We make stepping motors and the drives that run them. Customers who build small lead-screw tables and belt axes want a microstepping motor with a shaft at both ends, so that they can fit an encoder, a damper or a hand knob at the back.

1. We expect to sell 10,000 a year, as a middle-priced product.
2. It makes 200 full steps a turn and runs on our present two-phase drive: 170 V DC bus, one current-controlled bridge a phase, up to 5 A rms each.
3. Static torque is 1.13 N m. It must run at up to 50 rev/s.
4. Rotor inertia is 800 g cm² at most.
5. The front mounts to NEMA 34: pilot 73.03 mm across and 1.6 mm high, four 5.5 mm holes on a 69.6 mm square. The shaft is 9.525 mm +0/−0.013 and stands 30.2 mm out from the mounting face.
6. The rear shaft has the same diameter and stands 30.2 mm out from the rear face. That face takes an encoder on two M2.5 screws, opposite each other on a 46 mm circle, and no screw head may stand proud of it.
7. The front shaft carries 110 N across, 20 mm from the mounting face, together with 220 N along the axis, either way. Bearings last 10,000 h at top speed.
8. Behind the customer's plate there is room 100 mm square and 70 mm deep, shaft and cable apart. The motor weighs 1.7 kg at most without its cable.
9. It runs continuously in rooms up to 40 °C, bolted to a metal plate, and is protected to IP40.
10. One shielded 3 m cable leaves sideways, square to the shaft, at the middle of a flange side. It earths the case. A 60 N pull on it must not reach the connections.
11. We have presses, winders, lathes, mills, grinders and moulding machines. Foundries, forges, tube and sheet shops, sinterers, board makers, platers and bearing stockists supply us.

## Design

**Two hundred steps from two phases**

A two-phase drive can't start a plain reluctance rotor in a chosen direction, so the rotor needs a magnet. With magnet poles on its surface, 200 steps would take 100 poles, each 1.45 mm wide on a 46 mm rotor, which is impractical to magnetise. I choose a hybrid: an axial ring magnet makes one toothed rotor half north and the other south. Each half has 50 teeth, a pitch of 7.2°, and the halves stand half a pitch apart. Eight stator poles stand 45° apart, which is 6.25 pitches. Each pole therefore falls a quarter pitch behind the last, and a step is 1.8°.

**How large a rotor**

The rotor is 46 mm across with 21 mm of iron. For 1.13 N m the gap must carry 1.13 / (π × 0.046 × 0.021 × 0.023) = 16 kPa of shear, which needs a small air gap. I estimate 1.25 N m with either phase at the sine's peak, and 1.6 N m with both on.

At equal shear, torque follows diameter squared times length.

- A 38 mm rotor needs 31 mm of iron. That makes the 62 mm body 72 mm long, over the 70 mm limit.
- A 54 mm rotor saves 6 mm of length, but its iron alone has about 870 g cm².
- At 46 mm, the iron has about 630 g cm². Magnet, shaft and inner rings bring that to 680.

**Keeping a 0.1 mm gap open**

The stator bore is 46.2 mm, so the gap is 0.1 mm a side. Possible offsets are 0.01 from the spigot play, 0.018 from the bearing seat at its H7 limit, about 0.013 from bearing play, and up to 0.01 each from honing and rotor run-out. They add up to 0.061 mm. The other 0.039 must also cover the spigots' tolerances, which are to be set before release.

This decides the housing. Bare laminations between two bells would save a part. The bells would then have to cover 38 mm of length instead of 21.2, and line up across a stack of 80 sheets. I use a turned steel sleeve instead. Both its bores are cut in one setting, the stack is bonded in against a shoulder, and its bore is honed true to them. The rotor teeth are ground on the shaft, between its centres.

The sleeve is 85.7 mm across, 3.1 mm more than the flange's flats. A body only as wide as the flange would cut the iron outside the tie-screw holes from 2 mm to 0.4 mm.

**Thrust both ways, and side load**

The bearing centres lie 6.5 and 52 mm behind the mounting face. The side load puts 110 × 72 / 45.5 = 174 N on the front bearing and 64 N on the rear one.

A wave spring alone could hold the shaft forward, but its 50 N yields to 220 N. So the front outer ring sits between its seat's floor and a circlip, and thrust passes through the front bell into the machine without loading the tie screws. The rear ring slides on the spring and takes up expansion.

At worst the front bearing carries 220 + 50 = 270 N along the axis and 174 N across, equivalent to about 520 N. A 6201, rated at about 6.8 kN, lasts (6,800 / 520)³ million turns, or about 12,000 h at 50 rev/s. The next size down, a 6001, gives about 6,000 h and fails.

The shaft is stainless 303, because a magnetic steel would short the magnet. Its weakest loaded section is the 9.12 mm grinding groove by the front bearing: 110 × 21.5 / 74.5 = 32 MPa, before the notch effect. Even if a sharp groove trebles that, 95 MPa is well under 303's fatigue limit of about 240 MPa. Rearward thrust relies on the inner ring's press fit, estimated at 1 kN.

**A winding for standstill and for speed**

Each pole has 48 turns of 0.56 mm wire. In series, a phase has 192 turns of 86 mm, or 1.2 Ω, and about 10 mH. It takes 2.4 A.

At 50 rev/s the current alternates at 2,500 Hz. The series winding then needs 2π × 2,500 × 0.010 × 2.4 = 377 V rms, far above the bus. I therefore bring out four half windings. In parallel they take 4.8 A, have a quarter of the inductance and need half the voltage. That is still above the bus, so torque falls with speed, to about half at the top by my estimate.

**Sixteen coil ends, eight cores**

Splicing sixteen ends by hand 10,000 times a year invites mistakes. The ends are wrapped on pins in the rear insulator, and an FR4 ring joins them to two four-way headers. With its headers facing out, three pegs let the ring fit in only one position.

The rear insulator's liners run right through the slots and end 1.5 mm past the stack, so no seam lies in a slot. The front insulator roofs their ends. Both are PA6-GF30 V0.

The cable leaves through a notch in the rear bell, which the sleeve closes over an EPDM grommet. A grommet alone would pass a pull on to the plugs, so a steel clamp squeezes the jacket from 6.5 to 5.5 mm. A ninth core earths the rear bell on its own screw. Bare spigots and the tie screws earth the rest.

**What 10,000 a year pays for**

- **Laminations:** 800,000 stator and 700,000 rotor sheets a year justify progressive carbide dies. Both are 0.3 mm NO30, because 0.5 mm sheets would run too hot at speed.
- **Bells:** die-cast A380, turned at the fits. The two weigh about 0.19 kg; in cast iron they would add 0.3 kg and break the mass limit.
- **Sleeve and shaft:** turned from tube and bar. The shaft is then ground.
- **Insulators, grommet and clamp:** moulded and stamped, with draft or bend radii to suit.
- **Bought:** bearings, circlip, spring, shims, magnet, pins, connectors, screws, dowels and cable.

**Closing it with the cable already on**

1. The stack is bonded and wound, and bonded into the sleeve before varnishing. Honing follows, then the ring is soldered on.
2. The rear bell, with its cable clamped, stands 25 to 40 mm off while both plugs go in. No shaft is in the way yet.
3. Shim and spring go through the bore. The rotor follows with the front bell.
4. Four #6-32 screws pass through the yoke into the front bell, with 7.2 mm of thread engaged. A dowel in each bell lines up the holes. The heads lie 0.2 mm under the rear face.
5. The closed motor is magnetised, so the rotor doesn't snatch at the bore on its way in. It does once magnetised, so bearings are changed at our works.

**Check against the brief**

1. Volume: the processes suit it. Price: not costed; parts, tooling and assembly time must be priced before release.
2. Steps and drive: met, 1.8° and at most 4.8 of the 5 A rms.
3. Torque: to be tested, estimated at 1.25 N m. Running at 50 rev/s: to be tested.
4. Inertia: met, 680 of 800 g cm².
5. Front mounting: met, with a 73.03 × 1.6 mm pilot, four 5.5 mm holes on a 69.6 mm square, and a 9.525 +0/−0.013 mm shaft standing 30.2 mm out. The round body stands 1.55 mm past each flange flat, so a recess cut close to the NEMA square won't take it.
6. Rear shaft, encoder holes and flush heads: met, with the same diameter and 30.2 mm length, two M2.5 holes on a 46 mm circle, and heads 0.2 mm under the face.
7. Loads and life: met by calculation, about 12,000 h against 10,000. As thrust reverses beyond the spring's 50 N, the shaft shifts about 0.15 mm. A fine lead screw needs its own thrust bearing.
8. Room: met, 62 of 70 mm deep, and 44.9 of 50 mm from the axis at the grommet. Mass: met on estimate, 1.46 of 1.7 kg.
9. Continuous running at 40 °C: missed. With 0.5 mm sheets the motor would lose 40 W at speed, 18 W in the copper and 22 W in the iron. I estimate a 50 K rise from that, and the cable jacket allows 80 °C, so full duty would end at 30 °C. A better jacket alone wouldn't cure this, because the connectors are also near their 105 °C limit. For 40 °C the losses may be 40 × 40 / 50 = 32 W. Stator and rotor therefore have 0.3 mm sheets. At 2,500 Hz most of the iron's loss is eddy currents, which fall at least in step with the thickness, so I count 22 × 0.3 / 0.5 = 13 W. In series that makes 31 W and a 39 K rise, only 1 K inside the limit, to be tested at speed. The parallel connection carries more current at speed. I have no such sum for it, so there it takes half duty, and before release its losses must come down to 32 W too. There is no thermal cut-out. Before release, a thermal switch on the windings must stop the drive before the connectors reach their limit. The windings fill both plugs and all eight cores, so the switch needs two cores more and a thicker cable, with notch, grommet and clamp to match; their room in the rear bell is still to be checked. The model still has the present cable, notch, grommet and clamp, and lacks the switch. IP40: to be tested; the bearing shields and the grommet close the openings.
10. Cable and earth: met, with one shielded 3 m cable square to the shaft at the middle of a flange side, and a 0.82 mm² earth core. The 60 N pull: to be tested.
11. Shop and suppliers: met for the parts. Assembly also needs a hone and a magnetiser, which the brief doesn't list. Whether the works has them or must buy them is still to be asked.

design.py (build123d, millimetres) builds the pieces and their assembly, and ends with product, the parts list, where each made piece names the folder of its shop programs. Its other words: bodies: what moves as one, the first standing still; joins: how the copies of a body hold; joints: a tree, each at 0 in the pose drawn; flexible: thin and springy; cables: drawn only; order: each copy with the way it comes from, and how far; show: about six seconds of the product at work; stands: false if it is held, hung or bolted down; mounted: what a wall, door or bench holds; in_place: wound, tied or threaded where it sits; yearly: how many are made in a year; spec: the ratings, loads, sizes and flows of such a product; drives: what moves each axis; tools: tool points with their payload. Part 1 of 2:

FILE: design.py
"""Two-phase hybrid stepping motor, NEMA frame 34, one stack, double shaft.

Pieces are built with the shaft along Z. In the motor's own frame z = 0 is the mounting face,
the front shaft points to +Z and the cable leaves along +X. The stator's pieces have a frame of their own:
z = 0 is the stack's rear face, +Z points to the rear, and +X runs through a slot with a tie screw.
"""
import math

from build123d import *


# Outside
BODY_D = 85.7
BODY_L = 62
FRONT_L = 9.6
SLEEVE_L = 40.8
REAR_L = BODY_L - FRONT_L - SLEEVE_L
REAR_EDGE_R = 4
SEAM = 0.4  # chamfer on the sleeve's ends
BELL_SEAM = 0.2  # and on the bells beside them
EDGE, FINE_EDGE = 0.4, 0.2  # other broken edges

# Mounting face, NEMA 34
FLANGE = 82.6
EAR_T = 4.8
EAR_CUT = 6.5
EAR_EDGE_R = 0.5
PILOT_D = 73.03  # NEMA 34, 2.875 in
PILOT_H, PILOT_EDGE = 1.6, 0.3
PILOT_UNDERCUT, PILOT_UNDERCUT_L, PILOT_ROOT_R = 0.15, 0.45, 0.1  # the face seats on a bore with a sharp edge
MOUNT_PITCH = 69.6
MOUNT_HOLE = 5.5
SHAFT_D = 9.52  # NEMA 34, 3/8 in +0 / -0.013
SHAFT_OUT = 30.2

# Bells
DRAFT_OUT = 1
DRAFT_IN = 2.5
STOCK = 0.5  # on cast faces that are turned
CAST_R, RIB_R = 1, 0.8  # cast inside corners
LEAD_IN = 0.5
TOOL_R, SEAT_R = 0.4, 0.2  # turned and bored inside corners
SPIGOT_L = 3
SPIGOT_WALL = 1.6
SPIGOT_PLAY = 0.02
FRONT_FLOOR = 2.4  # inner face, behind the mounting face
REAR_WALL = 2.8
HUB_D = 38
HUB_OVER = 0.5  # the rear hub stands past its bearing
RELIEF_D, RELIEF_H = 25, 0.6  # clears the inner ring
FRONT_HOLE = 16  # passes the sleeve that backs the inner ring while the shaft is pressed in
REAR_HOLE = 11
RIB_T = 2.4
FRONT_RIBS, FRONT_RIB_H = 8, 4.5
REAR_RIB_H = 2
BOSS_D = 7
REAR_BOSS_D, REAR_BOSS_H = 11, 2.4
HEAD_POCKET_D, HEAD_POCKET_H = 7.6, 2.6  # the tie screws' heads lie under the rear face

# Tie screws, #6-32 UNC x 2 1/8 in, from the rear
TIE_D, TIE_PITCH, TIE_L = 3.5, 0.794, 54
TIE_HEAD_D, TIE_HEAD_H = 6.8, 2.4
TIES, TIE_R = 4, 36.5
TIE_ANGLE = -30  # from the cable
TIE_HOLE = 3.9
TIE_TAP_DRILL, TIE_THREAD_L, TIE_DRILL_L = 2.7, 8.8, 10.2

# A dowel ISO 2338 in each bell clocks it to the stack
DOWEL_D, DOWEL_L, DOWEL_IN = 2.5, 20, 7
DOWEL_R, DOWEL_ANGLE = 37.4, -75  # from the cable
DOWEL_BOSS_D = 5.5
DOWEL_REAM, DOWEL_REAM_L, DOWEL_DRILL, DOWEL_DRILL_L = 2.48, 7.5, 2.3, 8.2

# Small tapped holes in the rear bell: (diameter, pitch, tap drill)
M3, M2_5 = (3, 0.5, 2.5), (2.5, 0.45, 2.05)
SMALL_THREAD_L, SMALL_DRILL_L = 5.7, 6.5
SMALL_BOSS_D, SMALL_BOSS_H = 6, 5
ENCODER_PCD, ENCODER_ANGLE = 46, 60  # 1.812 in, M2.5: the eared base of a US Digital E5 kit encoder with 3/8 in bore
EARTH_R, EARTH_ANGLE = 29, 180
M3_SCREW_L, M3_HEAD_D, M3_HEAD_H = 6, 5.6, 2.4  # ISO 7045
LOCK_OD, LOCK_ID, LOCK_T, LOCK_SPLIT = 6.2, 3.1, 0.8, 0.25  # DIN 127 B
DRILL_POINT = 140
TAP_CHAMFER = 0.2

# Bearings 6201-2Z C3
BEARING_BORE, BEARING_D, BEARING_W = 12, 32, 10
BEARING_INNER_D, BEARING_SHIELD_BORE, BEARING_SHIELD_D, BEARING_EDGE = 18.4, 18.8, 27, 0.6
BALL_CIRCLE, BALL_D, BALL_PLAY, SHIELD_SINK = 22, 5.9, 0.04, 0.3
SEAT_D = 32.01  # H7
JOURNAL_D = 12.01  # m5: at its loosest the fit holds about 1 kN along the shaft
FRONT_SEAT = 1.5  # floor of the front seat, behind the mounting face
BEARING_SPAN = 45.5
# The front bearing takes the thrust both ways, between its seat's floor and a circlip. Its shim is picked in steps of 0.05
# to leave less than one step, so the shaft floats by little more than the bearing's own 0.1. The rear one slides on the wave spring.
CLIP_T, CLIP_B, CLIP_LUG, CLIP_HOLE, CLIP_GAP = 1.2, 3.2, 5.4, 2.5, 6.6  # DIN 472, 32 x 1.2
CLIP_GROOVE_D, CLIP_GROOVE_W, CLIP_EDGE = 33.7, 1.3, 2.6
WAVE_OD, WAVE_ID, WAVE_T, WAVE_H = 31.6, 26.4, 0.4, 1.6  # 3 high when free: 50 N as fitted
SHIM_OD, SHIM_ID, SHIM_T = 31.8, 22, 0.2  # DIN 988, 22 x 32 d12

# Stator
STACK_BORE = 81  # in the sleeve
FRONT_BORE = 80  # in front of the stack's shoulder
BOND_PLAY = 0.06
UNDERCUT_L, UNDERCUT = 1.5, 0.25
STACK_MIDDLE = 28  # behind the mounting face
LAM_T, LAMS = 0.3, 80  # thin, for 2,500 Hz at top speed
LAM_D = STACK_BORE - BOND_PLAY
LAM_HOLE, LAM_DOWEL_HOLE, LAM_PEG_HOLE = 4, 2.6, 3
STACK_L = LAMS * LAM_T
POLES, POLE_TEETH = 8, 5
AIR_GAP = 0.1  # between the honed bore and the ground rotor
NECK_W = 7
SHOE_BACK = 25.8  # from the axis
YOKE_IN = 34.5  # from the axis
NOSE_R, NOSE_ANGLE = 3.5, 40  # the yoke swells into every slot, so the tie screws pass between the phases and load both alike
SLOT_R, YOKE_R, SHOE_R = 0.8, 1.2, 0.5
TOOTH_SHARE = 0.4  # of the pitch
GROOVE_DEPTH = 1.2

# Insulators and coils
LINER_T, LINER_PLAY, LINER_DRAFT = 1.4, 0.1, 0.5
LINER_OUT, RAIL_H = 1.5, 1.8  # no seam lies in a slot: the liners end past the stack, which leaves 2.5 of creepage from wire to iron
SADDLE_H, SADDLE_R = 1.2, 1
RIM_H, FRONT_RIM_H = 2.6, 1.2
CHEEK_H, CHEEK_R, CHEEK_WINDOW = 5.6, 2, 10
KEY_PEG_D, KEY_PEG_L, KEY_PEG_ANGLE = 2.8, 3, 105  # on the dowel's circle: the rear insulator fits the stack in one position
FOOT_W, POST_D, PEG_D, PEG_L, PEG_R = 3.8, 3, 1.8, 3.2, 35.3
PEG_ANGLES = (15, KEY_PEG_ANGLE, 195)  # from the cable: the ring fits in one position
PIN_D, PIN_L, PIN_KNURL_D, PIN_IN = 1, 7, 1.08, 2.2
PIN_X, PIN_SIDE, PIN_BOSS_H = 35.4, 2.5, 3.2  # start and finish, to each side of the pole's middle
WIRE_D, WIRE_PITCH, BARE_D, WRAPS = 0.63, 0.65, 0.56, 3  # IEC 60317, grade 2
# Six layers of eight: 48 turns. Two coils make a half winding; a phase in series has 192 turns of 86 mm, 1.2 ohm and 10 mH.
# The motor holds about 1.6 N m with 2.4 A in both phases, and 1.25 N m with the sine's peak of 3.4 A in either one.
COIL_ROWS, COIL_T = 8, 3.6

# Connection ring
RING_OD, RING_ID, RING_T = 74.4, 40, 1.6
RING_NOTCH, DOWEL_NOTCH, PEG_HOLE, PIN_HOLE = 5.5, 6.5, 2, 1.4
PHASES = {"A": (4, 6, 0, 2), "B": (3, 5, 7, 1)}  # poles in the order of the current; every second one is wound the other way
HEADER_R, HEADER_ANGLES = 27.3, {"A": 145, "B": -158}  # from the cable; each mouth faces the way that its cores come

# Molex Pico-Lock 2.0, four ways, side entry
WAYS, WAY_PITCH = 4, 2
HEADER_W, HEADER_L, HEADER_H, HEADER_BACK, HEADER_ROOF = 12, 7.6, 2, 3.4, 0.2
TAIL_W, TAIL_L, TAIL_T = 0.7, 0.5, 0.2
PLUG_W, PLUG_L, PLUG_IN, PLUG_PLAY = 10, 8, 6, 0.05
LATCH_T, LATCH_L, LATCH_BARB, LATCH_AT = 0.5, 6, 0.4, 3.5

# Rotor
ROTOR_D = 46  # 680 g cm2 with shaft and inner rings
ROTOR_TEETH = 50
ROTOR_LAMS = 35  # in each half
ROTOR_BORE, ROTOR_PLAY = 16, 0.04  # bonded on the shaft
ROTOR_FLANK, ROTOR_ROOT_R = 15, 0.65
# The key stands a quarter pitch off a tooth, so the half that is turned over stands half a pitch off the other.
KEYWAY_W, KEYWAY_FLOOR = 3, 6.6  # from the axis
KEY_W, KEY_TIP, KEY_R, KEY_RELIEF = 2.96, 6.8, 0.3, 1
MAGNET_OD, MAGNET_ID, MAGNET_L = 34, 16.1, 2
COLLAR_D = 18  # the bar's own size
RUN_OUT_W, RUN_OUT = 1.1, 0.2  # grooves for the grinding wheel
CENTRE_HOLE_D = 2.5
SHAFT_CHAMFER = 0.4

# Cable entry
CABLE_D = 6.5
# Under the 80 C PVC jacket, the cores are insulated with cross-linked PE for 105 C and 300 V, UL style 10368
CORE_D, EARTH_D, DRAIN_D = 1.3, 1.8, 0.6  # eight cores of 22 AWG round an earth core of 18 AWG; bare drain wire
JACKET_END = 28  # from the axis
GROMMET_D, GROMMET_T = 13, 2
NOTCH_W, GROMMET_WALL = 8.6, 3
GROMMET_SQUEEZE, GROMMET_NECK_R = 0.3, 1  # 22% of the neck's wall, between notch and jacket
GROMMET_INNER_D, GROMMET_INNER_T = 11, 1.5
GROMMET_BORE = CABLE_D
GROMMET_POCKET, GROMMET_POCKET_L = 11.6, 2.5
# Screwed down on its bosses, the clamp squeezes the jacket from 6.5 to 5.5 against a cradle.
CLAMP_X, CLAMP_PITCH = 33, 17
CLAMP_T, CLAMP_W, CLAMP_HOLE, CLAMP_BEND_R = 1.2, 7, 3.4, 1.2
CLAMP_CROWN, CLAMP_SLOPE, CLAMP_BITE = 2.5, 45, 0.6
CRADLE_T, CRADLE_BITE = 4, 0.4
LUG_T, LUG_D, LUG_HOLE, LUG_NECK_W = 0.75, 5.7, 3.2, 2.8  # DIN 46234
LUG_BARREL_D, LUG_BARREL_L, LUG_L = 3.3, 4.8, 9

# Labels, left blank: (width, length round the body, middle behind the mounting face, middle from the cable)
LABEL_T, LABEL_R = 0.1, 1.5
RATING_LABEL = (14, 38, 19, -94)
TEST_LABEL = (19, 32, 38.7, -105)

# Worked out
BODY_R = BODY_D / 2
TOOTH_ANGLE = 360 / ROTOR_TEETH
POLE_ANGLE = 360 / POLES
BORE_D = ROTOR_D + 2 * AIR_GAP
SHOE_ANGLE = (POLE_TEETH - 1 + TOOTH_SHARE) * TOOTH_ANGLE / 2
GROOVE_W = (1 - TOOTH_SHARE) * math.pi * BORE_D / ROTOR_TEETH
GROOVE_ANGLES = [(k - (POLE_TEETH - 2) / 2) * TOOTH_ANGLE for k in range(POLE_TEETH - 1)]
GROOVE_END = BORE_D / 2 + GROOVE_DEPTH - GROOVE_W / 2
LINER_IN = LINER_PLAY + LINER_T
LINER_LIP = NECK_W / 2 + LINER_IN + COIL_T  # from the pole's middle: it backs the coil's outermost layer
POLE_ANGLES = [(k + 0.5) * POLE_ANGLE for k in range(POLES)]  # in the stator's frame
ROTOR_HALF = ROTOR_LAMS * LAM_T
ROTOR_SEAT_D = ROTOR_BORE - ROTOR_PLAY
ROTOR_ANGLE = TIE_ANGLE - POLE_ANGLES[0] + TOOTH_ANGLE / 4  # at rest on phase A
FRONT_SPIGOT_D = FRONT_BORE - SPIGOT_PLAY
REAR_SPIGOT_D = STACK_BORE - SPIGOT_PLAY

# Places along the shaft, in the motor's frame
JOINT_Z = -FRONT_L - SLEEVE_L  # sleeve against the rear bell
MIDDLE_Z = -STACK_MIDDLE
STACK_FRONT_Z, STACK_REAR_Z = MIDDLE_Z + STACK_L / 2, MIDDLE_Z - STACK_L / 2
ROTOR_FRONT_Z = MIDDLE_Z + MAGNET_L / 2 + ROTOR_HALF
FRONT_BEARING_Z = -FRONT_SEAT - BEARING_W
CLIP_Z = FRONT_BEARING_Z - SHIM_T - CLIP_T
REAR_BEARING_Z = FRONT_BEARING_Z - BEARING_SPAN
REAR_SEAT_Z = REAR_BEARING_Z - WAVE_H - SHIM_T
TIE_Z = -BODY_L + HEAD_POCKET_H
SHAFT_REAR_Z = -BODY_L - SHAFT_OUT
CABLE_Z = JOINT_Z - NOTCH_W / 2
BOSS_Z = -BODY_L + REAR_WALL + SMALL_BOSS_H
PLUG_Z = STACK_REAR_Z - CHEEK_H - RING_T - (HEADER_H - HEADER_ROOF) / 2
CLAMP_RISE = CABLE_Z + CABLE_D / 2 - CLAMP_BITE - BOSS_Z

# In the bells' own frames
FRONT_SPIGOT_Z = -FRONT_L - SPIGOT_L
FRONT_HUB_Z = CLIP_Z - CLIP_EDGE
REAR_FLOOR_Z = REAR_WALL - REAR_L
REAR_HUB_Z = REAR_BEARING_Z + BEARING_W + HUB_OVER - JOINT_Z
REAR_POCKET_Z = REAR_SEAT_Z - JOINT_Z
SHOULDER_Z = STACK_FRONT_Z - JOINT_Z  # in the sleeve

ON_BASE = (Align.CENTER, Align.CENTER, Align.MIN)


def lean(height, angle):
    """How far a face at this angle moves sideways over this height."""
    return abs(height) * math.tan(math.radians(angle))


def polar(r, angle):
    return r * math.cos(math.radians(angle)), r * math.sin(math.radians(angle))


def turned(point, angle):
    return tuple(Vector(*point).rotate(Axis.Z, angle))[:2]


def in_stator(angle):
    """An angle from the cable, as it lies in the stator's frame."""
    return TIE_ANGLE - angle


def outline(points):
    """A face through (x, y) or (x, y, corner radius)."""
    face = Face(Wire.make_polygon([p[:2] for p in points]))
    for x, y, r in (p for p in points if len(p) == 3):
        face = face.fillet_2d(r, [face.vertices().sort_by_distance((x, y, 0))[0]])
    return face if face.normal_at().Z > 0 else -face


def revolved(points):
    """A solid about Z from its half section, (r, z) or (r, z, corner radius)."""
    with BuildPart() as body:
        with BuildSketch(Plane.XZ):
            add(outline(points))
        revolve(axis=Axis.Z)
    return body.part


def tapped_hole(d, tap_drill, thread_l, drill_l):
    """A blind tapped hole that runs from z = 0 down."""
    point = lean(tap_drill / 2, 90 - DRILL_POINT / 2)
    return revolved([(0, 0), (d / 2 + TAP_CHAMFER, 0), (d / 2, -TAP_CHAMFER), (d / 2, -thread_l), (tap_drill / 2, -thread_l), (tap_drill / 2, -drill_l), (0, -drill_l - point)])


def small_hole(thread):
    return tapped_hole(thread[0], thread[2], SMALL_THREAD_L, SMALL_DRILL_L)


def dowel_hole():
    """A blind reamed hole, stepped like a tapped one."""
    return tapped_hole(DOWEL_REAM, DOWEL_DRILL, DOWEL_REAM_L, DOWEL_DRILL_L)


def boss(d, height):
    """A drafted boss that stands on z = 0, d across at its top."""
    foot = d / 2 + lean(height, DRAFT_IN)
    return revolved([(0, -CAST_R), (foot + CAST_R, -CAST_R), (foot + CAST_R, 0), (foot, 0, RIB_R), (d / 2, height), (0, height)])


def rib(inner, outer, height, thickness=RIB_T):
    """A drafted rib along X that stands on z = 0."""
    foot = thickness / 2 + lean(height, DRAFT_IN)
    with BuildPart() as body:
        with BuildSketch(Plane.YZ.offset(inner)):
            side = [(foot + CAST_R, -CAST_R), (foot + CAST_R, 0), (foot, 0, RIB_R), (thickness / 2, height, CAST_R)]
            add(outline(side + [(-p[0], *p[1:]) for p in reversed(side)]))
        extrude(amount=outer - inner)
    return body.part


def notch(width, inner, outer, lift=0):
    """A drafted U round the cable's axis in the rear bell, open toward the sleeve."""
    z, top = CABLE_Z - JOINT_Z + lift, 2 * SPIGOT_L
    mouth = width / 2 + lean(top - z, DRAFT_IN)
    with BuildPart() as body:
        with BuildSketch(Plane.YZ.offset(inner)):
            with Locations((0, z)):
                Circle(width / 2)
            add(outline([(-width / 2, z), (width / 2, z), (mouth, top), (-mouth, top)]))
        extrude(amount=outer - inner)
    return body.part


def front_bell_casting():
    """The front bell as it leaves the die, which parts at z = STOCK."""
    wall = FRONT_SPIGOT_D / 2 - SPIGOT_WALL
    spigot, pilot, core = FRONT_SPIGOT_D / 2 + STOCK, PILOT_D / 2 + STOCK, SEAT_D / 2 - STOCK
    shoulder, seat = -FRONT_L - STOCK, -FRONT_SEAT - STOCK
    rim = lambda z: BODY_R + z * math.tan(math.radians(DRAFT_OUT))
    with BuildPart() as bell:
        with BuildSketch(Plane.XY.offset(STOCK)) as flange:
            side = FLANGE + 2 * lean(STOCK, DRAFT_OUT)
            Rectangle(side, side)
            chamfer(flange.vertices(), EAR_CUT)
            fillet(flange.vertices(), 2 * EAR_EDGE_R)
        extrude(amount=-EAR_T - STOCK, taper=DRAFT_OUT)
        fillet(bell.faces().sort_by(Axis.Z)[0].edges(), EAR_EDGE_R)
        # the ears blend into the body
        behind = extrude(bell.faces().sort_by(Axis.Z)[0], amount=2 * CAST_R, taper=45, mode=Mode.PRIVATE)
        root = rim(-EAR_T)
        add(behind & revolved([(0, 0), (root + 2 * CAST_R, 0), (root + 2 * CAST_R, -EAR_T), (root, -EAR_T, RIB_R), (rim(-FRONT_L), -FRONT_L), (0, -FRONT_L)]))
        add(revolved([(0, STOCK), (rim(STOCK), STOCK), (rim(shoulder), shoulder), (spigot + lean(SPIGOT_L, DRAFT_OUT), shoulder),
                      (spigot, FRONT_SPIGOT_Z), (0, FRONT_SPIGOT_Z)]))
        add(revolved([(0, STOCK), (pilot + lean(PILOT_H, DRAFT_IN), STOCK), (pilot, PILOT_H + STOCK), (0, PILOT_H + STOCK)]))
        # room for the coil ends, round the bearing hub
        add(revolved([(0, FRONT_SPIGOT_Z), (wall, FRONT_SPIGOT_Z), (wall - lean(FRONT_SPIGOT_Z + FRONT_FLOOR, DRAFT_IN), -FRONT_FLOOR, CAST_R),
                      (0, -FRONT_FLOOR)]), mode=Mode.SUBTRACT)
        foot = HUB_D / 2 + lean(FRONT_HUB_Z + FRONT_FLOOR, DRAFT_IN)
        add(revolved([(0, FRONT_HUB_Z), (HUB_D / 2, FRONT_HUB_Z, LEAD_IN), (foot, -FRONT_FLOOR, CAST_R), (foot + 2 * CAST_R, -FRONT_FLOOR),
                      (foot + 2 * CAST_R, 0), (0, 0)]))
        add(revolved([(0, RELIEF_H - FRONT_SEAT), (RELIEF_D / 2 - CAST_R, RELIEF_H - FRONT_SEAT), (RELIEF_D / 2, seat),
                      (core - lean(FRONT_HUB_Z - seat, DRAFT_IN) / 2, seat, CAST_R), (core + lean(FRONT_HUB_Z - seat, DRAFT_IN) / 2, FRONT_HUB_Z),
                      (0, FRONT_HUB_Z)]), mode=Mode.SUBTRACT)
        with Locations(Location((0, 0, -FRONT_FLOOR), (180, 0, 0))):
            with PolarLocations(0, FRONT_RIBS, -TIE_ANGLE):
                add(rib(HUB_D / 2 - CAST_R, wall, FRONT_RIB_H))
            with PolarLocations(TIE_R, TIES, -TIE_ANGLE):
                add(boss(BOSS_D, -FRONT_SPIGOT_Z - FRONT_FLOOR))
            with Locations(polar(DOWEL_R, -DOWEL_ANGLE)):
                add(boss(DOWEL_BOSS_D, -FRONT_SPIGOT_Z - FRONT_FLOOR))
    return bell.part


def make_front_bell():
    spigot, pilot, seat, far = FRONT_SPIGOT_D / 2, PILOT_D / 2, SEAT_D / 2, BODY_D
    rim = BODY_R - lean(FRONT_L, DRAFT_OUT)
    with BuildPart() as bell:
        add(front_bell_casting())
        # mounting face, and the pilot with its undercut
        add(revolved([(far, 0), (far, 2 * PILOT_H), (0, 2 * PILOT_H), (0, PILOT_H), (pilot - PILOT_EDGE, PILOT_H), (pilot, PILOT_H - PILOT_EDGE),
                      (pilot, PILOT_UNDERCUT_L), (pilot - PILOT_UNDERCUT, PILOT_UNDERCUT_L / 2), (pilot - PILOT_UNDERCUT, 0, PILOT_ROOT_R)]), mode=Mode.SUBTRACT)
        # spigot and shoulder for the sleeve
        add(revolved([(spigot - 2 * LEAD_IN, FRONT_SPIGOT_Z - LEAD_IN), (spigot, FRONT_SPIGOT_Z + LEAD_IN), (spigot, -FRONT_L, TOOL_R),
                      (rim - BELL_SEAM, -FRONT_L), (rim + BELL_SEAM, -FRONT_L + 2 * BELL_SEAM), (rim + BELL_SEAM, FRONT_SPIGOT_Z - LEAD_IN)]), mode=Mode.SUBTRACT)
        # bearing seat and circlip groove
        add(revolved([(0, FRONT_HUB_Z), (seat + LEAD_IN, FRONT_HUB_Z), (seat, FRONT_HUB_Z + LEAD_IN), (seat, -FRONT_SEAT, SEAT_R), (0, -FRONT_SEAT)]), mode=Mode.SUBTRACT)
        with Locations((0, 0, CLIP_Z)):
            Cylinder(CLIP_GROOVE_D / 2, CLIP_GROOVE_W, align=ON_BASE, mode=Mode.SUBTRACT)
        Hole(FRONT_HOLE / 2)
        with GridLocations(MOUNT_PITCH, MOUNT_PITCH, 2, 2):
            Hole(MOUNT_HOLE / 2)
        with Locations(Location((0, 0, FRONT_SPIGOT_Z), (180, 0, 0))):
            with PolarLocations(TIE_R, TIES, -TIE_ANGLE):
                add(tapped_hole(TIE_D, TIE_TAP_DRILL, TIE_THREAD_L, TIE_DRILL_L), mode=Mode.SUBTRACT)
            with Locations(polar(DOWEL_R, -DOWEL_ANGLE)):
                add(dowel_hole(), mode=Mode.SUBTRACT)
    return bell.part


M3_PLACES = [(CLAMP_X, -CLAMP_PITCH / 2), (CLAMP_X, CLAMP_PITCH / 2), polar(EARTH_R, EARTH_ANGLE)]  # cable clamp and earth


def rear_bell_skin():
    """The rear bell's outside up to the die's parting at z = STOCK, as a full solid."""
    pocket = HEAD_POCKET_D / 2
    with BuildPart() as skin:
        add(revolved([(0, -REAR_L), (BODY_R - lean(REAR_L, DRAFT_OUT), -REAR_L, REAR_EDGE_R), (BODY_R + lean(STOCK, DRAFT_OUT), STOCK), (0, STOCK)]))
        with Locations((0, 0, -REAR_L)):
            with PolarLocations(TIE_R, TIES, TIE_ANGLE):
                add(revolved([(0, 0), (pocket + lean(HEAD_POCKET_H, 2 * DRAFT_IN), 0), (pocket, HEAD_POCKET_H, TOOL_R), (0, HEAD_POCKET_H)]), mode=Mode.SUBTRACT)
    return skin.part


def rear_bell_casting():
    """The rear bell as it leaves the die; z = 0 is its joint with the sleeve."""
    wall = REAR_SPIGOT_D / 2 - SPIGOT_WALL
    spigot, core, seat = REAR_SPIGOT_D / 2 + STOCK, SEAT_D / 2 - STOCK, REAR_POCKET_Z + STOCK
    skin, tie_boss = rear_bell_skin(), Pos(TIE_R, 0, REAR_FLOOR_Z) * boss(REAR_BOSS_D, REAR_BOSS_H)
    with BuildPart() as bell:
        add(skin)
        add(revolved([(0, STOCK), (spigot + lean(SPIGOT_L, DRAFT_OUT), STOCK), (spigot, SPIGOT_L), (0, SPIGOT_L)]))
        # room for the leads, round the bearing hub
        add(revolved([(0, SPIGOT_L), (wall, SPIGOT_L), (wall - lean(SPIGOT_L - REAR_FLOOR_Z, DRAFT_IN), REAR_FLOOR_Z, CAST_R), (0, REAR_FLOOR_Z)]), mode=Mode.SUBTRACT)
        foot = HUB_D / 2 + lean(REAR_HUB_Z - REAR_FLOOR_Z, DRAFT_IN)
        add(revolved([(RELIEF_D / 2 - CAST_R, -REAR_L), (RELIEF_D / 2 - CAST_R, REAR_FLOOR_Z), (RELIEF_D / 2, seat),
                      (core - lean(REAR_HUB_Z - seat, DRAFT_IN) / 2, seat, CAST_R), (core + lean(REAR_HUB_Z - seat, DRAFT_IN) / 2, REAR_HUB_Z),
                      (HUB_D / 2, REAR_HUB_Z, LEAD_IN), (foot, REAR_FLOOR_Z, CAST_R), (foot + 2 * CAST_R, REAR_FLOOR_Z), (foot + 2 * CAST_R, -REAR_L)]))
        add([place * tie_boss & skin for place in PolarLocations(0, TIES, TIE_ANGLE)])
        with Locations((0, 0, REAR_FLOOR_Z)):
            with PolarLocations(0, TIES, TIE_ANGLE):
                add(rib(HUB_D / 2 - CAST_R, TIE_R - REAR_BOSS_D / 2 + CAST_R, REAR_RIB_H))
            with PolarLocations(ENCODER_PCD / 2, 2, ENCODER_ANGLE):
                add(boss(SMALL_BOSS_D + CAST_R, SMALL_BOSS_H))
            with Locations(*M3_PLACES):
                add(boss(SMALL_BOSS_D, SMALL_BOSS_H))
            with Locations(polar(DOWEL_R, DOWEL_ANGLE)):
                add(boss(DOWEL_BOSS_D, SPIGOT_L - REAR_FLOOR_Z))
            with Locations(Location((CLAMP_X, 0, 0), (0, 0, 90))):  # the cable's cradle
                add(rib(-CLAMP_PITCH / 2, CLAMP_PITCH / 2, SMALL_BOSS_H - FINE_EDGE, CRADLE_T))
        add(notch(CABLE_D, CLAMP_X - CRADLE_T, CLAMP_X + CRADLE_T, CRADLE_BITE), mode=Mode.SUBTRACT)
        # cable notch, with a pocket for the grommet's inner flange
        inner = BODY_R - GROMMET_WALL
        add(notch(NOTCH_W, inner - 2 * GROMMET_INNER_T, BODY_R + STOCK), mode=Mode.SUBTRACT)
        add(notch(GROMMET_POCKET, inner - GROMMET_POCKET_L, inner), mode=Mode.SUBTRACT)
        with BuildSketch(Plane.YZ.offset(inner)):  # the spigot stops short of the pocket
            foot, mouth = (GROMMET_POCKET / 2 + lean(z + NOTCH_W / 2, DRAFT_IN) for z in (0, 2 * SPIGOT_L))
            add(outline([(-foot, 0), (foot, 0), (mouth, 2 * SPIGOT_L), (-mouth, 2 * SPIGOT_L)]))
        extrude(amount=GROMMET_WALL + STOCK, mode=Mode.SUBTRACT)
    return bell.part


def make_rear_bell():
    spigot, seat = REAR_SPIGOT_D / 2, SEAT_D / 2
    with BuildPart() as bell:
        add(rear_bell_casting())
        # spigot and shoulder for the sleeve
        add(revolved([(spigot - 2 * LEAD_IN, SPIGOT_L + LEAD_IN), (spigot, SPIGOT_L - LEAD_IN), (spigot, 0, TOOL_R), (BODY_R - BELL_SEAM, 0),
                      (BODY_R + BELL_SEAM, -2 * BELL_SEAM), (BODY_R + BELL_SEAM, SPIGOT_L + LEAD_IN)]), mode=Mode.SUBTRACT)
        # seat for shim, spring and bearing
        add(revolved([(0, REAR_HUB_Z), (seat + LEAD_IN, REAR_HUB_Z), (seat, REAR_HUB_Z - LEAD_IN), (seat, REAR_POCKET_Z, SEAT_R), (0, REAR_POCKET_Z)]), mode=Mode.SUBTRACT)
        Hole(REAR_HOLE / 2)
        with PolarLocations(TIE_R, TIES, TIE_ANGLE):
            Hole(TIE_HOLE / 2)
        with Locations([(x, y, REAR_FLOOR_Z + SMALL_BOSS_H) for x, y in M3_PLACES]):
            add(small_hole(M3), mode=Mode.SUBTRACT)
        with Locations((*polar(DOWEL_R, DOWEL_ANGLE), SPIGOT_L)):
            add(dowel_hole(), mode=Mode.SUBTRACT)
        with Locations(Location((0, 0, -REAR_L), (180, 0, 0))):
            with PolarLocations(ENCODER_PCD / 2, 2, -ENCODER_ANGLE):
                add(small_hole(M2_5), mode=Mode.SUBTRACT)
    return bell.part


def make_sleeve():
    """z = 0 is the rear end. The stack goes in from there, up to the shoulder."""
    rear, front = STACK_BORE / 2, FRONT_BORE / 2
    with BuildPart() as sleeve:
        with BuildSketch(Plane.XZ):
            add(outline([(rear + LEAD_IN, 0), (BODY_R - SEAM, 0), (BODY_R, SEAM), (BODY_R, SLEEVE_L - SEAM), (BODY_R - SEAM, SLEEVE_L),
                         (front + LEAD_IN, SLEEVE_L), (front, SLEEVE_L - LEAD_IN), (front, SHOULDER_Z), (rear + UNDERCUT, SHOULDER_Z, SEAT_R),
                         (rear + UNDERCUT, SHOULDER_Z - UNDERCUT_L / 2), (rear, SHOULDER_Z - UNDERCUT_L), (rear, LEAD_IN)]))
        revolve(axis=Axis.Z)
    return sleeve.part


def slot_side(inset):
    """One side of a winding slot that lies about +X: behind the shoe, up the neck, along the yoke, and over the nose."""
    root, neck = (turned((x, NECK_W / 2 + inset), -POLE_ANGLE / 2) for x in (SHOE_BACK + inset, YOKE_IN - inset))
    apex = TIE_R - (NOSE_R + inset) / math.sin(math.radians(NOSE_ANGLE))
    flank = (YOKE_IN - inset - polar(apex, POLE_ANGLE / 2)[0]) / math.cos(math.radians(NOSE_ANGLE - POLE_ANGLE / 2))
    x, y = polar(flank, -NOSE_ANGLE)
    r = max(SLOT_R - inset, EDGE)
    return [(*root, r), (*neck, r), (apex + x, y, max(YOKE_R - inset, EDGE)), (apex, 0, NOSE_R + inset)]


def mirrored(points):
    """The points, and back along their mirror image about X."""
    return points + [(p[0], -p[1], *p[2:]) for p in reversed(points) if p[1]]


def slot_outline():
    """A winding slot about +X, open into the bore."""
    side = SHOE_ANGLE - POLE_ANGLE / 2
    return mirrored([(*polar(BORE_D / 2 - 2 * GROOVE_DEPTH, side), SHOE_R), (*polar(SHOE_BACK / math.cos(math.radians(SHOE_ANGLE)), side), SHOE_R), *slot_side(0)])


# (diameter, place) of the stack's holes for the dowels and for the rear insulator's peg
CLOCKING_HOLES = [(LAM_DOWEL_HOLE, polar(DOWEL_R, in_stator(DOWEL_ANGLE))), (LAM_PEG_HOLE, polar(DOWEL_R, in_stator(KEY_PEG_ANGLE)))]


def make_stator_lamination():
    """A slot lies along +X. Five teeth a pole, at the rotor's pitch."""
    with BuildPart() as lamination:
        with BuildSketch():
            Circle(LAM_D / 2)
            Circle(BORE_D / 2, mode=Mode.SUBTRACT)
            with PolarLocations(0, POLES):
                add(outline(slot_outline()), mode=Mode.SUBTRACT)
            for angle in GROOVE_ANGLES:
                with PolarLocations(GROOVE_END - GROOVE_DEPTH, POLES, POLE_ANGLES[0] + angle):
                    SlotCenterToCenter(2 * GROOVE_DEPTH, GROOVE_W, mode=Mode.SUBTRACT)
            with PolarLocations(TIE_R, TIES):
                Circle(LAM_HOLE / 2, mode=Mode.SUBTRACT)
            for d, place in CLOCKING_HOLES:
                with Locations(place):
                    Circle(d / 2, mode=Mode.SUBTRACT)
        extrude(amount=LAM_T)
    return lamination.part


def drafted(section, height):
    """A moulded wall that grows up or down from its section on z = 0."""
    with BuildPart() as wall:
        with BuildSketch():
            add(section)
        extrude(amount=height)
        draft([f for f in wall.faces() if abs(f.normal_at().Z) < 0.5], Plane(origin=(0, 0, 0), z_dir=(0, 0, height)), LINER_DRAFT)
    return wall.part


def liner_section():
    """The liner of the slot about +X."""
    walls = [mirrored([turned((SHOE_BACK + inset, LINER_LIP), -POLE_ANGLE / 2), *slot_side(inset)]) for inset in (LINER_PLAY, LINER_IN)]
    return outline(walls[0] + walls[1][::-1])


def yoke_section(inset):
    """The room inside the yoke, as if it had no poles."""
    return outline([(*turned(p[:2], k * POLE_ANGLE), p[2]) for k in range(POLES) for p in mirrored(slot_side(inset)[2:])])


def cheek(x, y0, y1, r):
    """A wall across the pole along +X, which holds the coil's end."""
    with BuildPart() as wall:
        add(drafted(outline([(x, y0), (x + LINER_T, y0), (x + LINER_T, y1), (x, y1)]), CHEEK_H))
        fillet(wall.edges().filter_by(Axis.X).group_by(Axis.Z)[-1], r)
    return wall.part


def post(d, height, tip=0):
    """A drafted post or peg that grows up or down from z = 0."""
    top = d / 2 - lean(height, LINER_DRAFT)
    end = [(top, height - math.copysign(tip, height)), (top - tip / 2, height)] if tip else [(top, height)]
    return revolved([(0, 0), (d / 2, 0), *end, (0, height)])


def post_foot(reach):
    """A foot along +X, from the rim out over the yoke."""
    return drafted(outline(mirrored([(TIE_R - NOSE_R - LINER_T / 2, -FOOT_W / 3), (reach + FOOT_W / 2, -FOOT_W / 2, SLOT_R)])), RIM_H)


def end_frame(rim_h, outer_cheeks):
    """What carries the coil ends on either side of the stack; it stands on z = 0."""
    with BuildPart() as saddle:  # carries the coil over the pole's edge
        half = NECK_W / 2 + LINER_IN
        with BuildSketch(Plane.YZ.offset(SHOE_BACK + LINER_T / 2)):
            add(outline([(-half, 0), (half, 0), (half, SADDLE_H, SADDLE_R), (-half, SADDLE_H, SADDLE_R)]))
        extrude(amount=YOKE_IN - SHOE_BACK - LINER_T)
    with BuildPart() as frame:
        add(drafted(yoke_section(LINER_PLAY) - yoke_section(LINER_IN), rim_h))
        with PolarLocations(0, POLES, POLE_ANGLES[0]):
            add(saddle.part)
            add(cheek(SHOE_BACK + LINER_PLAY, -LINER_LIP, LINER_LIP, CHEEK_R))
            for y0, y1 in outer_cheeks:
                add(cheek(YOKE_IN - LINER_IN, y0, y1, SLOT_R))
    return frame.part


PIN_PLACES = [turned((PIN_X, y), angle) for angle in POLE_ANGLES for y in (-PIN_SIDE, PIN_SIDE)]  # start and finish of each coil


def make_front_insulator():
    """It roofs the liners' ends, and stands between them on two rails a pole."""
    x0, x1 = SHOE_BACK + LINER_T / 2, YOKE_IN - LINER_T / 2
    rail = outline([(x0, NECK_W / 2 - LINER_T), (x1, NECK_W / 2 - LINER_T), (x1, NECK_W / 2), (x0, NECK_W / 2)])
    with BuildPart() as insulator:
        add(end_frame(FRONT_RIM_H, [(-LINER_LIP + SLOT_R, LINER_LIP - SLOT_R)]))
        with PolarLocations(0, POLES, POLE_ANGLES[0]):
            with Locations((0, 0), (0, LINER_T - NECK_W)):
                add(drafted(rail, -RAIL_H))
    return insulator.part


def make_rear_insulator():
    """z = 0 lies on the stack's end, and the liners reach right through the slots. It carries the terminal pins and the connection ring."""
    beside = (CHEEK_WINDOW / 2, LINER_LIP - SLOT_R)
    with BuildPart() as insulator:
        add(end_frame(RIM_H, [beside, (-beside[1], -beside[0])]))
        with PolarLocations(0, POLES):
            add(drafted(liner_section(), -STACK_L - LINER_OUT))
        for angle in PEG_ANGLES:
            with PolarLocations(0, 1, in_stator(angle)):
                add(post_foot(DOWEL_R if angle == KEY_PEG_ANGLE else PEG_R))
                with Locations((PEG_R, 0)):
                    add(post(POST_D, CHEEK_H))
                    add(post(PEG_D + 2 * lean(CHEEK_H, LINER_DRAFT), CHEEK_H + PEG_L, 2 * EDGE))
        with Locations(polar(DOWEL_R, in_stator(KEY_PEG_ANGLE))):
            add(post(KEY_PEG_D, -KEY_PEG_L, LEAD_IN))
        with Locations(PIN_PLACES):
            add(post(POST_D, PIN_BOSS_H))
        with Locations([(x, y, PIN_BOSS_H - PIN_IN) for x, y in PIN_PLACES]):
            Cylinder(PIN_D / 2, PIN_IN, align=ON_BASE, mode=Mode.SUBTRACT)
    return insulator.part


def make_terminal_pin():
    """z = 0 is its knurled foot."""
    knurl, shank = PIN_KNURL_D / 2, PIN_D / 2
    with BuildPart() as pin:
        add(revolved([(0, 0), (shank - FINE_EDGE, 0), (knurl, EDGE), (knurl, PIN_IN - FINE_EDGE), (shank, PIN_IN), (shank, PIN_L - LEAD_IN),
                      (shank / 2, PIN_L), (0, PIN_L)]))
    return pin.part


def make_coil():
    """Wound on a pole along +X, about the stack's middle. Both ends are wrapped on their pins, at +Z."""
    inner, first = NECK_W / 2 + LINER_IN, (SHOE_BACK + YOKE_IN - (COIL_ROWS - 1) * WIRE_PITCH) / 2
    crest, end = inner + COIL_T - WIRE_D / 2, STACK_L / 2 + SADDLE_H
    last, wrap = first + (COIL_ROWS - 1) * WIRE_PITCH, STACK_L / 2 + PIN_BOSS_H
    with BuildPart() as coil:
        with BuildSketch():
            add(outline([(first - WIRE_D / 2, inner + EDGE), (first - WIRE_D / 2 + EDGE, inner), (last + WIRE_D / 2 - EDGE, inner),
                         (last + WIRE_D / 2, inner + EDGE), (last + WIRE_D / 2, crest), (first - WIRE_D / 2, crest)]))
            with Locations([(first + k * WIRE_PITCH, crest) for k in range(COIL_ROWS)]):
                Circle(WIRE_D / 2)
        half = Wire.make_polygon([(first, inner, 0), (first, inner, end), (first, -inner, end), (first, -inner, -end - RAIL_H), (first, inner, -end - RAIL_H)])
        corners = [v for v in half.vertices() if v.Z]
        sweep(path=half.fillet_2d(SADDLE_R, corners))
        with Locations([(PIN_X, y, wrap) for y in (-PIN_SIDE, PIN_SIDE)]):
            add(washer(PIN_D + 2 * BARE_D, PIN_D, WRAPS * BARE_D))
        with BuildSketch(Plane.YZ.offset(last)):
            with Locations([(y, wrap + BARE_D) for y in (-PIN_SIDE, PIN_SIDE)]):
                Circle(BARE_D / 2)
        extrude(amount=PIN_X - (PIN_D + BARE_D) / 2 - last)
    return coil.part


# (width, radius of its round end's centre, angle) of the ring's notches for the tie screws and the dowel's boss
RING_NOTCHES = [(RING_NOTCH, TIE_R, 360 / TIES * k) for k in range(TIES)] + [(DOWEL_NOTCH, DOWEL_R, in_stator(DOWEL_ANGLE))]
PEG_PLACES = [polar(PEG_R, in_stator(angle)) for angle in PEG_ANGLES]


def make_connection_ring():
    """z = 0 lies on the insulator; the headers stand on top."""
    with BuildPart() as ring:
        with BuildSketch():
            Circle(RING_OD / 2)
            Circle(RING_ID / 2, mode=Mode.SUBTRACT)
            for width, r, angle in RING_NOTCHES:
                with PolarLocations(r + width / 2, 1, angle):
                    SlotCenterToCenter(width, width, mode=Mode.SUBTRACT)
            with Locations(PEG_PLACES):
                Circle(PEG_HOLE / 2, mode=Mode.SUBTRACT)
            with Locations(PIN_PLACES):
                Circle(PIN_HOLE / 2, mode=Mode.SUBTRACT)
        extrude(amount=RING_T)
    return ring.part


def header_place(phase):
    """Where a phase's header stands on the connection ring."""
    angle = HEADER_ANGLES[phase]
    return Rot(0, 0, in_stator(angle)) * Pos(HEADER_R, 0, RING_T) * Rot(0, 0, 180 if angle > 0 else 0)


MOUTH_Y = HEADER_BACK - HEADER_L
PLUG_BACK_Y = MOUTH_Y + PLUG_IN - PLUG_L
FROM_MOUTH = (Align.CENTER, Align.MIN, Align.MIN)


def make_header():
    """It stands on z = 0, with its mouth toward -Y."""
    with BuildPart() as header:
        with Locations((0, MOUTH_Y)):
            Box(HEADER_W, HEADER_L, HEADER_H, align=FROM_MOUTH)
            Box(PLUG_W + 2 * PLUG_PLAY, PLUG_IN, HEADER_H - HEADER_ROOF, align=FROM_MOUTH, mode=Mode.SUBTRACT)
        with Locations((0, PLUG_BACK_Y + LATCH_AT - PLUG_PLAY)):  # windows for the latches
            Box(HEADER_W, 4 * LATCH_BARB, HEADER_H - HEADER_ROOF, align=FROM_MOUTH, mode=Mode.SUBTRACT)
        with Locations((WAY_PITCH, MOUTH_Y, HEADER_H - 2 * HEADER_ROOF)):  # polarising rib
            Box(LATCH_T, PLUG_IN, HEADER_ROOF, align=FROM_MOUTH)
        with Locations((0, HEADER_BACK)):
            with GridLocations(WAY_PITCH, 0, WAYS, 1):
                Box(TAIL_W, TAIL_L, TAIL_T, align=FROM_MOUTH)
    return header.part


def make_plug():
    """As it sits in its header. A latch arm runs back along each side."""
    side, height, barb = PLUG_W / 2, HEADER_H - HEADER_ROOF - PLUG_PLAY, PLUG_BACK_Y + LATCH_AT
    with BuildPart() as plug:
        with BuildSketch():
            with Locations((0, PLUG_BACK_Y)):
                Rectangle(PLUG_W, PLUG_L, align=FROM_MOUTH[:2])
                with GridLocations(PLUG_W - 3 * LATCH_T, 0, 2, 1):
                    Rectangle(LATCH_T, LATCH_L, align=FROM_MOUTH[:2], mode=Mode.SUBTRACT)
            for sign in (-1, 1):
                add(outline([(sign * side, barb), (sign * (side + LATCH_BARB), barb), (sign * side, barb + 3 * LATCH_BARB)]))
        extrude(amount=height)
        with Locations((WAY_PITCH, PLUG_BACK_Y, height - HEADER_ROOF)):
            Box(LATCH_T + 2 * PLUG_PLAY, PLUG_L, HEADER_ROOF, align=FROM_MOUTH, mode=Mode.SUBTRACT)
    return plug.part


# The shaft's steps from the front end: (diameter, z where it ends), in the motor's frame
SHAFT_STEPS = [(SHAFT_D, -FRONT_SEAT), (JOURNAL_D, FRONT_BEARING_Z), (COLLAR_D, ROTOR_FRONT_Z), (ROTOR_SEAT_D, REAR_BEARING_Z + BEARING_W),
               (JOURNAL_D, REAR_BEARING_Z), (SHAFT_D, SHAFT_REAR_Z)]
# Grinding run-outs: (diameter, z of the groove's rear wall)
RUN_OUTS = [(SHAFT_D, -FRONT_SEAT), (JOURNAL_D, FRONT_BEARING_Z), (ROTOR_SEAT_D, ROTOR_FRONT_Z - RUN_OUT_W),
            (JOURNAL_D, REAR_BEARING_Z + BEARING_W - RUN_OUT_W), (SHAFT_D, REAR_BEARING_Z - RUN_OUT_W)]


def make_shaft():
    """The keyway lies at +X; it is open to the rear, and ends in the collar."""
    c, cone = SHAFT_CHAMFER, lean(CENTRE_HOLE_D / 2, 60)
    (end, z0), (journal, z1), (collar, z2), (seat, z3), (_, z4), (_, z5) = [(d / 2, z) for d, z in SHAFT_STEPS]
    with BuildPart() as shaft:
        with BuildSketch(Plane.XZ):
            add(outline([(0, SHAFT_OUT - cone), (CENTRE_HOLE_D / 2, SHAFT_OUT), (end - c, SHAFT_OUT), (end, SHAFT_OUT - c), (end, z0),
                         (journal - c, z0), (journal, z0 - c), (journal, z1), (collar - c, z1), (collar, z1 - c), (collar, z2),
                         (seat, z2), (seat, z3 + c), (seat - c, z3), (journal, z3), (journal, z4 + c),
                         (journal - c, z4), (end, z4), (end, z5 + c), (end - c, z5), (CENTRE_HOLE_D / 2, z5), (0, z5 + cone)]))
            for d, z in RUN_OUTS:
                with Locations((d / 2 - RUN_OUT, z)):
                    Rectangle(2 * RUN_OUT, RUN_OUT_W, align=Align.MIN, mode=Mode.SUBTRACT)
        revolve(axis=Axis.Z)
        with BuildSketch(Plane.YZ.offset(KEYWAY_FLOOR)):
            with Locations((0, (z2 + z3) / 2)):
                SlotCenterToCenter(z2 - z3 + 2 * FINE_EDGE, KEYWAY_W, rotation=90)
        extrude(amount=collar, mode=Mode.SUBTRACT)
    return shaft.part


def tooth_gap(beyond):
    """The gap between two rotor teeth, about +X, out to this far beyond the ground tips."""
    x, y = polar(ROTOR_D / 2, (1 - TOOTH_SHARE) * TOOTH_ANGLE / 2)
    return mirrored([(x + beyond, -y - lean(beyond, ROTOR_FLANK)), (x - lean(y, 90 - ROTOR_FLANK), 0, ROTOR_ROOT_R)])


GAP_ANGLE = TOOTH_ANGLE / 4  # from the key
KEY_RELIEFS = [((KEY_TIP, y), (ROTOR_BORE / 2, y)) for y in (-(KEY_W + KEY_RELIEF) / 2, (KEY_W + KEY_RELIEF) / 2)]  # slots, end to end


def key_outline():
    return mirrored([(ROTOR_BORE / 2 + KEY_RELIEF, -KEY_W / 2), (KEY_TIP, -KEY_W / 2, KEY_R)])

def make_rotor_lamination():
    """The key lies along +X."""
    with BuildPart() as lamination:
        with BuildSketch():
            Circle(ROTOR_D / 2)
            with PolarLocations(0, ROTOR_TEETH, GAP_ANGLE):
                add(outline(tooth_gap(EDGE)), mode=Mode.SUBTRACT)
            Circle(ROTOR_BORE / 2, mode=Mode.SUBTRACT)
            add(outline(key_outline()))
            for start, end in KEY_RELIEFS:
                with Locations((Vector(start) + Vector(end)) / 2):
                    SlotCenterToCenter(end[0] - start[0], KEY_RELIEF, mode=Mode.SUBTRACT)
        extrude(amount=LAM_T)
    return lamination.part


def washer(od, bore, height):
    with BuildPart() as ring:
        Cylinder(od / 2, height, align=ON_BASE)
        Hole(bore / 2)
    return ring.part


def make_magnet():
    with BuildPart() as magnet:
        add(washer(MAGNET_OD, MAGNET_ID, MAGNET_L))
        chamfer(magnet.edges().filter_by(GeomType.CIRCLE), FINE_EDGE)
    return magnet.part


def make_bearing_inner():
    with BuildPart() as ring:
        add(washer(BEARING_INNER_D, BEARING_BORE, BEARING_W))
        with Locations((0, 0, BEARING_W / 2)):
            Torus(BALL_CIRCLE / 2, BALL_D / 2 + BALL_PLAY, mode=Mode.SUBTRACT)
    return ring.part


def make_bearing_outer():
    with BuildPart() as ring:
        add(washer(BEARING_D, BEARING_SHIELD_BORE, BEARING_W))
        fillet(ring.edges().filter_by(GeomType.CIRCLE).group_by(SortBy.RADIUS)[-1], BEARING_EDGE)
        with Locations((0, 0, BEARING_W / 2)):
            Torus(BALL_CIRCLE / 2, BALL_D / 2)
        with Locations((0, 0, 0), (0, 0, BEARING_W)):
            Cylinder(BEARING_SHIELD_D / 2, 2 * SHIELD_SINK, mode=Mode.SUBTRACT)
    return ring.part


def make_wave_spring():
    rise = (WAVE_H - WAVE_T) / 2
    rims = [Edge.make_spline([(*polar(d / 2, a), rise + rise * math.cos(math.radians(3 * a))) for a in range(0, 360, 10)], periodic=True) for d in (WAVE_ID, WAVE_OD)]
    with BuildPart() as spring:
        extrude(Face.make_surface_from_curves(*rims), amount=WAVE_T, dir=(0, 0, 1))
    return spring.part


def make_shim():
    return washer(SHIM_OD, SHIM_ID, SHIM_T)


def make_circlip():
    """Drawn sprung into its groove, with its gap at -Y."""
    outer = CLIP_GROOVE_D / 2
    reach, across = outer - CLIP_LUG + CLIP_HOLE, CLIP_GAP / 2 + CLIP_HOLE
    turn = math.asin(across / reach)
    with BuildPart() as ring:
        with BuildSketch() as flat:
            Circle(outer + CLIP_B)
            with Locations((0, -0.2 * CLIP_B)):  # it thins toward its lugs
                Circle(outer - 0.8 * CLIP_B, mode=Mode.SUBTRACT)
            with Locations(Rot(0, 0, math.degrees(turn))):
                with Locations((-CLIP_GAP / 4, -outer)):
                    Rectangle(2 * CLIP_HOLE + CLIP_GAP / 2, 2 * CLIP_LUG)
            mirror(about=Plane.YZ)
            Circle(outer, mode=Mode.INTERSECT)
            Rectangle(CLIP_GAP, 2 * outer, align=(Align.CENTER, Align.MAX), mode=Mode.SUBTRACT)
            fillet(flat.vertices(), 0.2 * CLIP_B)
            with Locations([(side * across, -reach * math.cos(turn)) for side in (-1, 1)]):
                Circle(CLIP_HOLE / 2, mode=Mode.SUBTRACT)
        extrude(amount=CLIP_T)
    return ring.part


def make_dowel():
    with BuildPart() as dowel:
        Cylinder(DOWEL_D / 2, DOWEL_L, align=ON_BASE)
        chamfer(dowel.edges().filter_by(GeomType.CIRCLE), FINE_EDGE)
    return dowel.part


def pan_screw(d, length, head_d, head_h):
    with BuildPart() as screw:
        add(revolved([(0, -length), (0.38 * d, -length), (d / 2, 0.12 * d - length), (d / 2, 0), (head_d / 2, 0), (head_d / 2, head_h, 0.6 * head_h), (0, head_h)]))
        with BuildSketch(Plane.XY.offset(head_h)):  # cross recess
            Rectangle(d, 0.22 * d)
            Rectangle(0.22 * d, d)
        extrude(amount=-0.65 * head_h, mode=Mode.SUBTRACT)
    return screw.part


def make_tie_screw():
    return pan_screw(TIE_D, TIE_L, TIE_HEAD_D, TIE_HEAD_H)


def make_earth_screw():
    return pan_screw(M3[0], M3_SCREW_L, M3_HEAD_D, M3_HEAD_H)


def make_clamp_screw():
    return pan_screw(M3[0], M3_SCREW_L, M3_HEAD_D, M3_HEAD_H)


def make_lock_washer():
    with BuildPart() as lock:
        add(washer(LOCK_OD, LOCK_ID, LOCK_T))
        with Locations(Location((LOCK_OD / 2, 0, LOCK_T / 2), (30, 0, 0))):
            Box(LOCK_OD, LOCK_SPLIT, 4 * LOCK_T, mode=Mode.SUBTRACT)
    return lock.part


def make_earth_terminal():
    """The wire leaves the crimp barrel along +X."""
    barrel = LUG_L - LUG_BARREL_L
    with BuildPart() as terminal:
        with BuildSketch():
            Circle(LUG_D / 2)
            Rectangle(barrel + LUG_T, LUG_NECK_W, align=(Align.MIN, Align.CENTER))
            Circle(LUG_HOLE / 2, mode=Mode.SUBTRACT)
        extrude(amount=LUG_T)
        with BuildSketch(Plane.YZ.offset(barrel)):
            with Locations((0, LUG_BARREL_D / 2)):
                Circle(LUG_BARREL_D / 2)
                Circle(LUG_BARREL_D / 2 - LUG_T, mode=Mode.SUBTRACT)
        extrude(amount=LUG_BARREL_L)
    return terminal.part


def make_grommet():
    """Drawn free. z = 0 is the body's outside, and the sleeve's end presses on the neck's flat, at -X."""
    bore, neck, inside = GROMMET_BORE / 2, NOTCH_W / 2 + GROMMET_SQUEEZE, -GROMMET_WALL - GROMMET_INNER_T
    mouth = neck + lean(neck, DRAFT_IN)
    with BuildPart() as grommet:
        with BuildSketch(Plane.XZ):
            add(outline([(bore, GROMMET_T, EDGE), (GROMMET_D / 2, GROMMET_T, EDGE), (GROMMET_D / 2, 0, EDGE), (neck, 0), (neck, -GROMMET_WALL),
                         (GROMMET_INNER_D / 2, -GROMMET_WALL, EDGE), (GROMMET_INNER_D / 2, inside, EDGE), (bore, inside, FINE_EDGE)]))
        revolve(axis=Axis.Z)
        with BuildSketch():  # the neck fills the corners of the notch
            add(outline([(0, -neck), (0, neck), (-neck, mouth, GROMMET_NECK_R), (-neck, -mouth, GROMMET_NECK_R)]))
            Circle(bore, mode=Mode.SUBTRACT)
        extrude(amount=-GROMMET_WALL)
    return grommet.part


def make_cable_clamp():
    """A saddle over the cable, which runs along X; its ears lie on z = 0."""
    crown, foot = CLAMP_CROWN / 2, CLAMP_CROWN / 2 + lean(CLAMP_RISE, 90 - CLAMP_SLOPE)
    end, mitre, outer = CLAMP_PITCH / 2 + CLAMP_W, lean(CLAMP_T, CLAMP_SLOPE / 2), CLAMP_BEND_R + CLAMP_T
    side = [(crown, CLAMP_RISE, CLAMP_BEND_R), (foot, 0, outer), (end, 0), (end, CLAMP_T), (foot + mitre, CLAMP_T, CLAMP_BEND_R),
            (crown + mitre, CLAMP_RISE + CLAMP_T, outer)]
    with BuildPart() as clamp:
        with BuildSketch(Plane.YZ):
            add(outline(side + [(-p[0], *p[1:]) for p in reversed(side)]))
        extrude(amount=CLAMP_W, both=True)
        with BuildSketch():
            SlotCenterToCenter(CLAMP_PITCH, CLAMP_W, rotation=90)
        extrude(amount=CABLE_D, mode=Mode.INTERSECT)
        with GridLocations(0, CLAMP_PITCH, 1, 2):
            Hole(CLAMP_HOLE / 2)
    return clamp.part


def label(width, length):
    """A blank label, wrapped on the sleeve about +X."""
    with BuildPart() as film:
        with BuildSketch(Plane.YZ):
            RectangleRounded(BODY_D * math.sin(length / BODY_D), width, LABEL_R)
        extrude(amount=BODY_D)
        Cylinder(BODY_R + LABEL_T, SLEEVE_L, mode=Mode.INTERSECT)
        Cylinder(BODY_R, SLEEVE_L, mode=Mode.SUBTRACT)
    return film.part


def make_rating_label():
    return label(*RATING_LABEL[:2])


def make_test_label():
    return label(*TEST_LABEL[:2])


# The motor lies on its side: front shaft to +x, cable to -y.
MOTOR = Location(Plane((0, 0, BODY_R), x_dir=(0, -1, 0), z_dir=(1, 0, 0)))
FLIP = Rot(180, 0, 0)
OUTWARD = Rot(0, 90, 0)


def at(z, angle=0, r=0):
    """A place in the motor: z along the shaft, turned by angle from the cable, r out from the axis."""
    return MOTOR * Rot(0, 0, angle) * Pos(r, 0, z)


STATOR = at(STACK_REAR_Z, TIE_ANGLE) * FLIP
RING = STATOR * Pos(0, 0, CHEEK_H)


def spot(x, y, z):
    return [round(v, 3) for v in (MOTOR * Pos(x, y, z)).position]


def way(x, y, z):
    return [round(b - a, 3) for a, b in zip(spot(0, 0, 0), spot(x, y, z))]


# The ways of the wires
CORE_CIRCLE, DRAIN_CIRCLE = 1.75, 2.3  # in the cable; the drain wire lies against the foil
CORE_BEND, CORE_STACK, CORE_LANE_FROM = 5, 2, 80
EARTH_BEND, EARTH_LANES = 7, ((21.6, 60), (28, 120))  # (radius, angle)
FAR_END, LEAD_L, LEAD_PITCH = (-100, -112), 25, 3  # flying leads for the drive's terminals
COLOURS = {"A": ("red", "yellow", "blue", "black"), "B": ("white", "orange", "brown", "green")}  # start and finish of each half winding


def core(phase, k):
    """A core out of the jacket and round the hub to way k of its plug, from the outside: (place, heading) in the motor's frame.

    While the plugs go in, the cores let the rear bell stand 25 mm off the sleeve, or 40 mm if it is shifted toward the headers."""
    angle = HEADER_ANGLES[phase]
    side, r = math.copysign(1, angle), HEADER_R + ((WAYS - 1) / 2 - k) * WAY_PITCH
    y, z = polar(CORE_CIRCLE, ((WAYS - 1) / 2 - k) * 180 / WAYS)
    along = lambda a: (*polar(1, a + side * 90), 0)
    lanes = [side * CORE_LANE_FROM, (side * CORE_LANE_FROM + angle) / 2]
    return [((JACKET_END, side * y, CABLE_Z + z), (-1, 0, 0)),
            ((JACKET_END - CORE_BEND, side * (y + CORE_BEND), CABLE_Z + (WAYS / 2 - k) * CORE_STACK), (-0.1, side, 0.3)),
            *[((*polar(r, a), PLUG_Z), along(a)) for a in lanes], ((*turned((r, side * PLUG_BACK_Y), angle), PLUG_Z), along(angle))]


def earth_core():
    """The longest core, so the last to come taut: round the hub and into the terminal's barrel."""
    z = BOSS_Z + LUG_BARREL_D / 2
    return [((JACKET_END, 0, CABLE_Z), (-1, 0, 0)), ((JACKET_END - EARTH_BEND, EARTH_BEND, CABLE_Z), (-0.1, 1, 0)),
            *[((*polar(r, a), z), (*polar(1, a + 85), 0)) for r, a in EARTH_LANES],
            *[((*turned((EARTH_R, -y), EARTH_ANGLE), z), (*polar(1, EARTH_ANGLE + 90), 0)) for y in (LUG_L, LUG_L - LUG_BARREL_L / 2)]]


def drain_wire():
    """Folded back beside the jacket, and pinched under the clamp's flank."""
    y, z = CABLE_D / 2 + DRAIN_D / 2, BOSS_Z + DRAIN_D / 2
    return [((JACKET_END, 0, CABLE_Z + DRAIN_CIRCLE), (-1, 0, 0)), ((JACKET_END - 3 * DRAIN_D, y - DRAIN_D, CABLE_Z + DRAIN_CIRCLE + DRAIN_D), (0.2, 1, -0.3)),
            ((JACKET_END, y + DRAIN_D, z + DRAIN_D), (1, -0.2, -0.3)), ((CLAMP_X - CLAMP_W / 2, y, z), (1, -0.3, -0.2))]
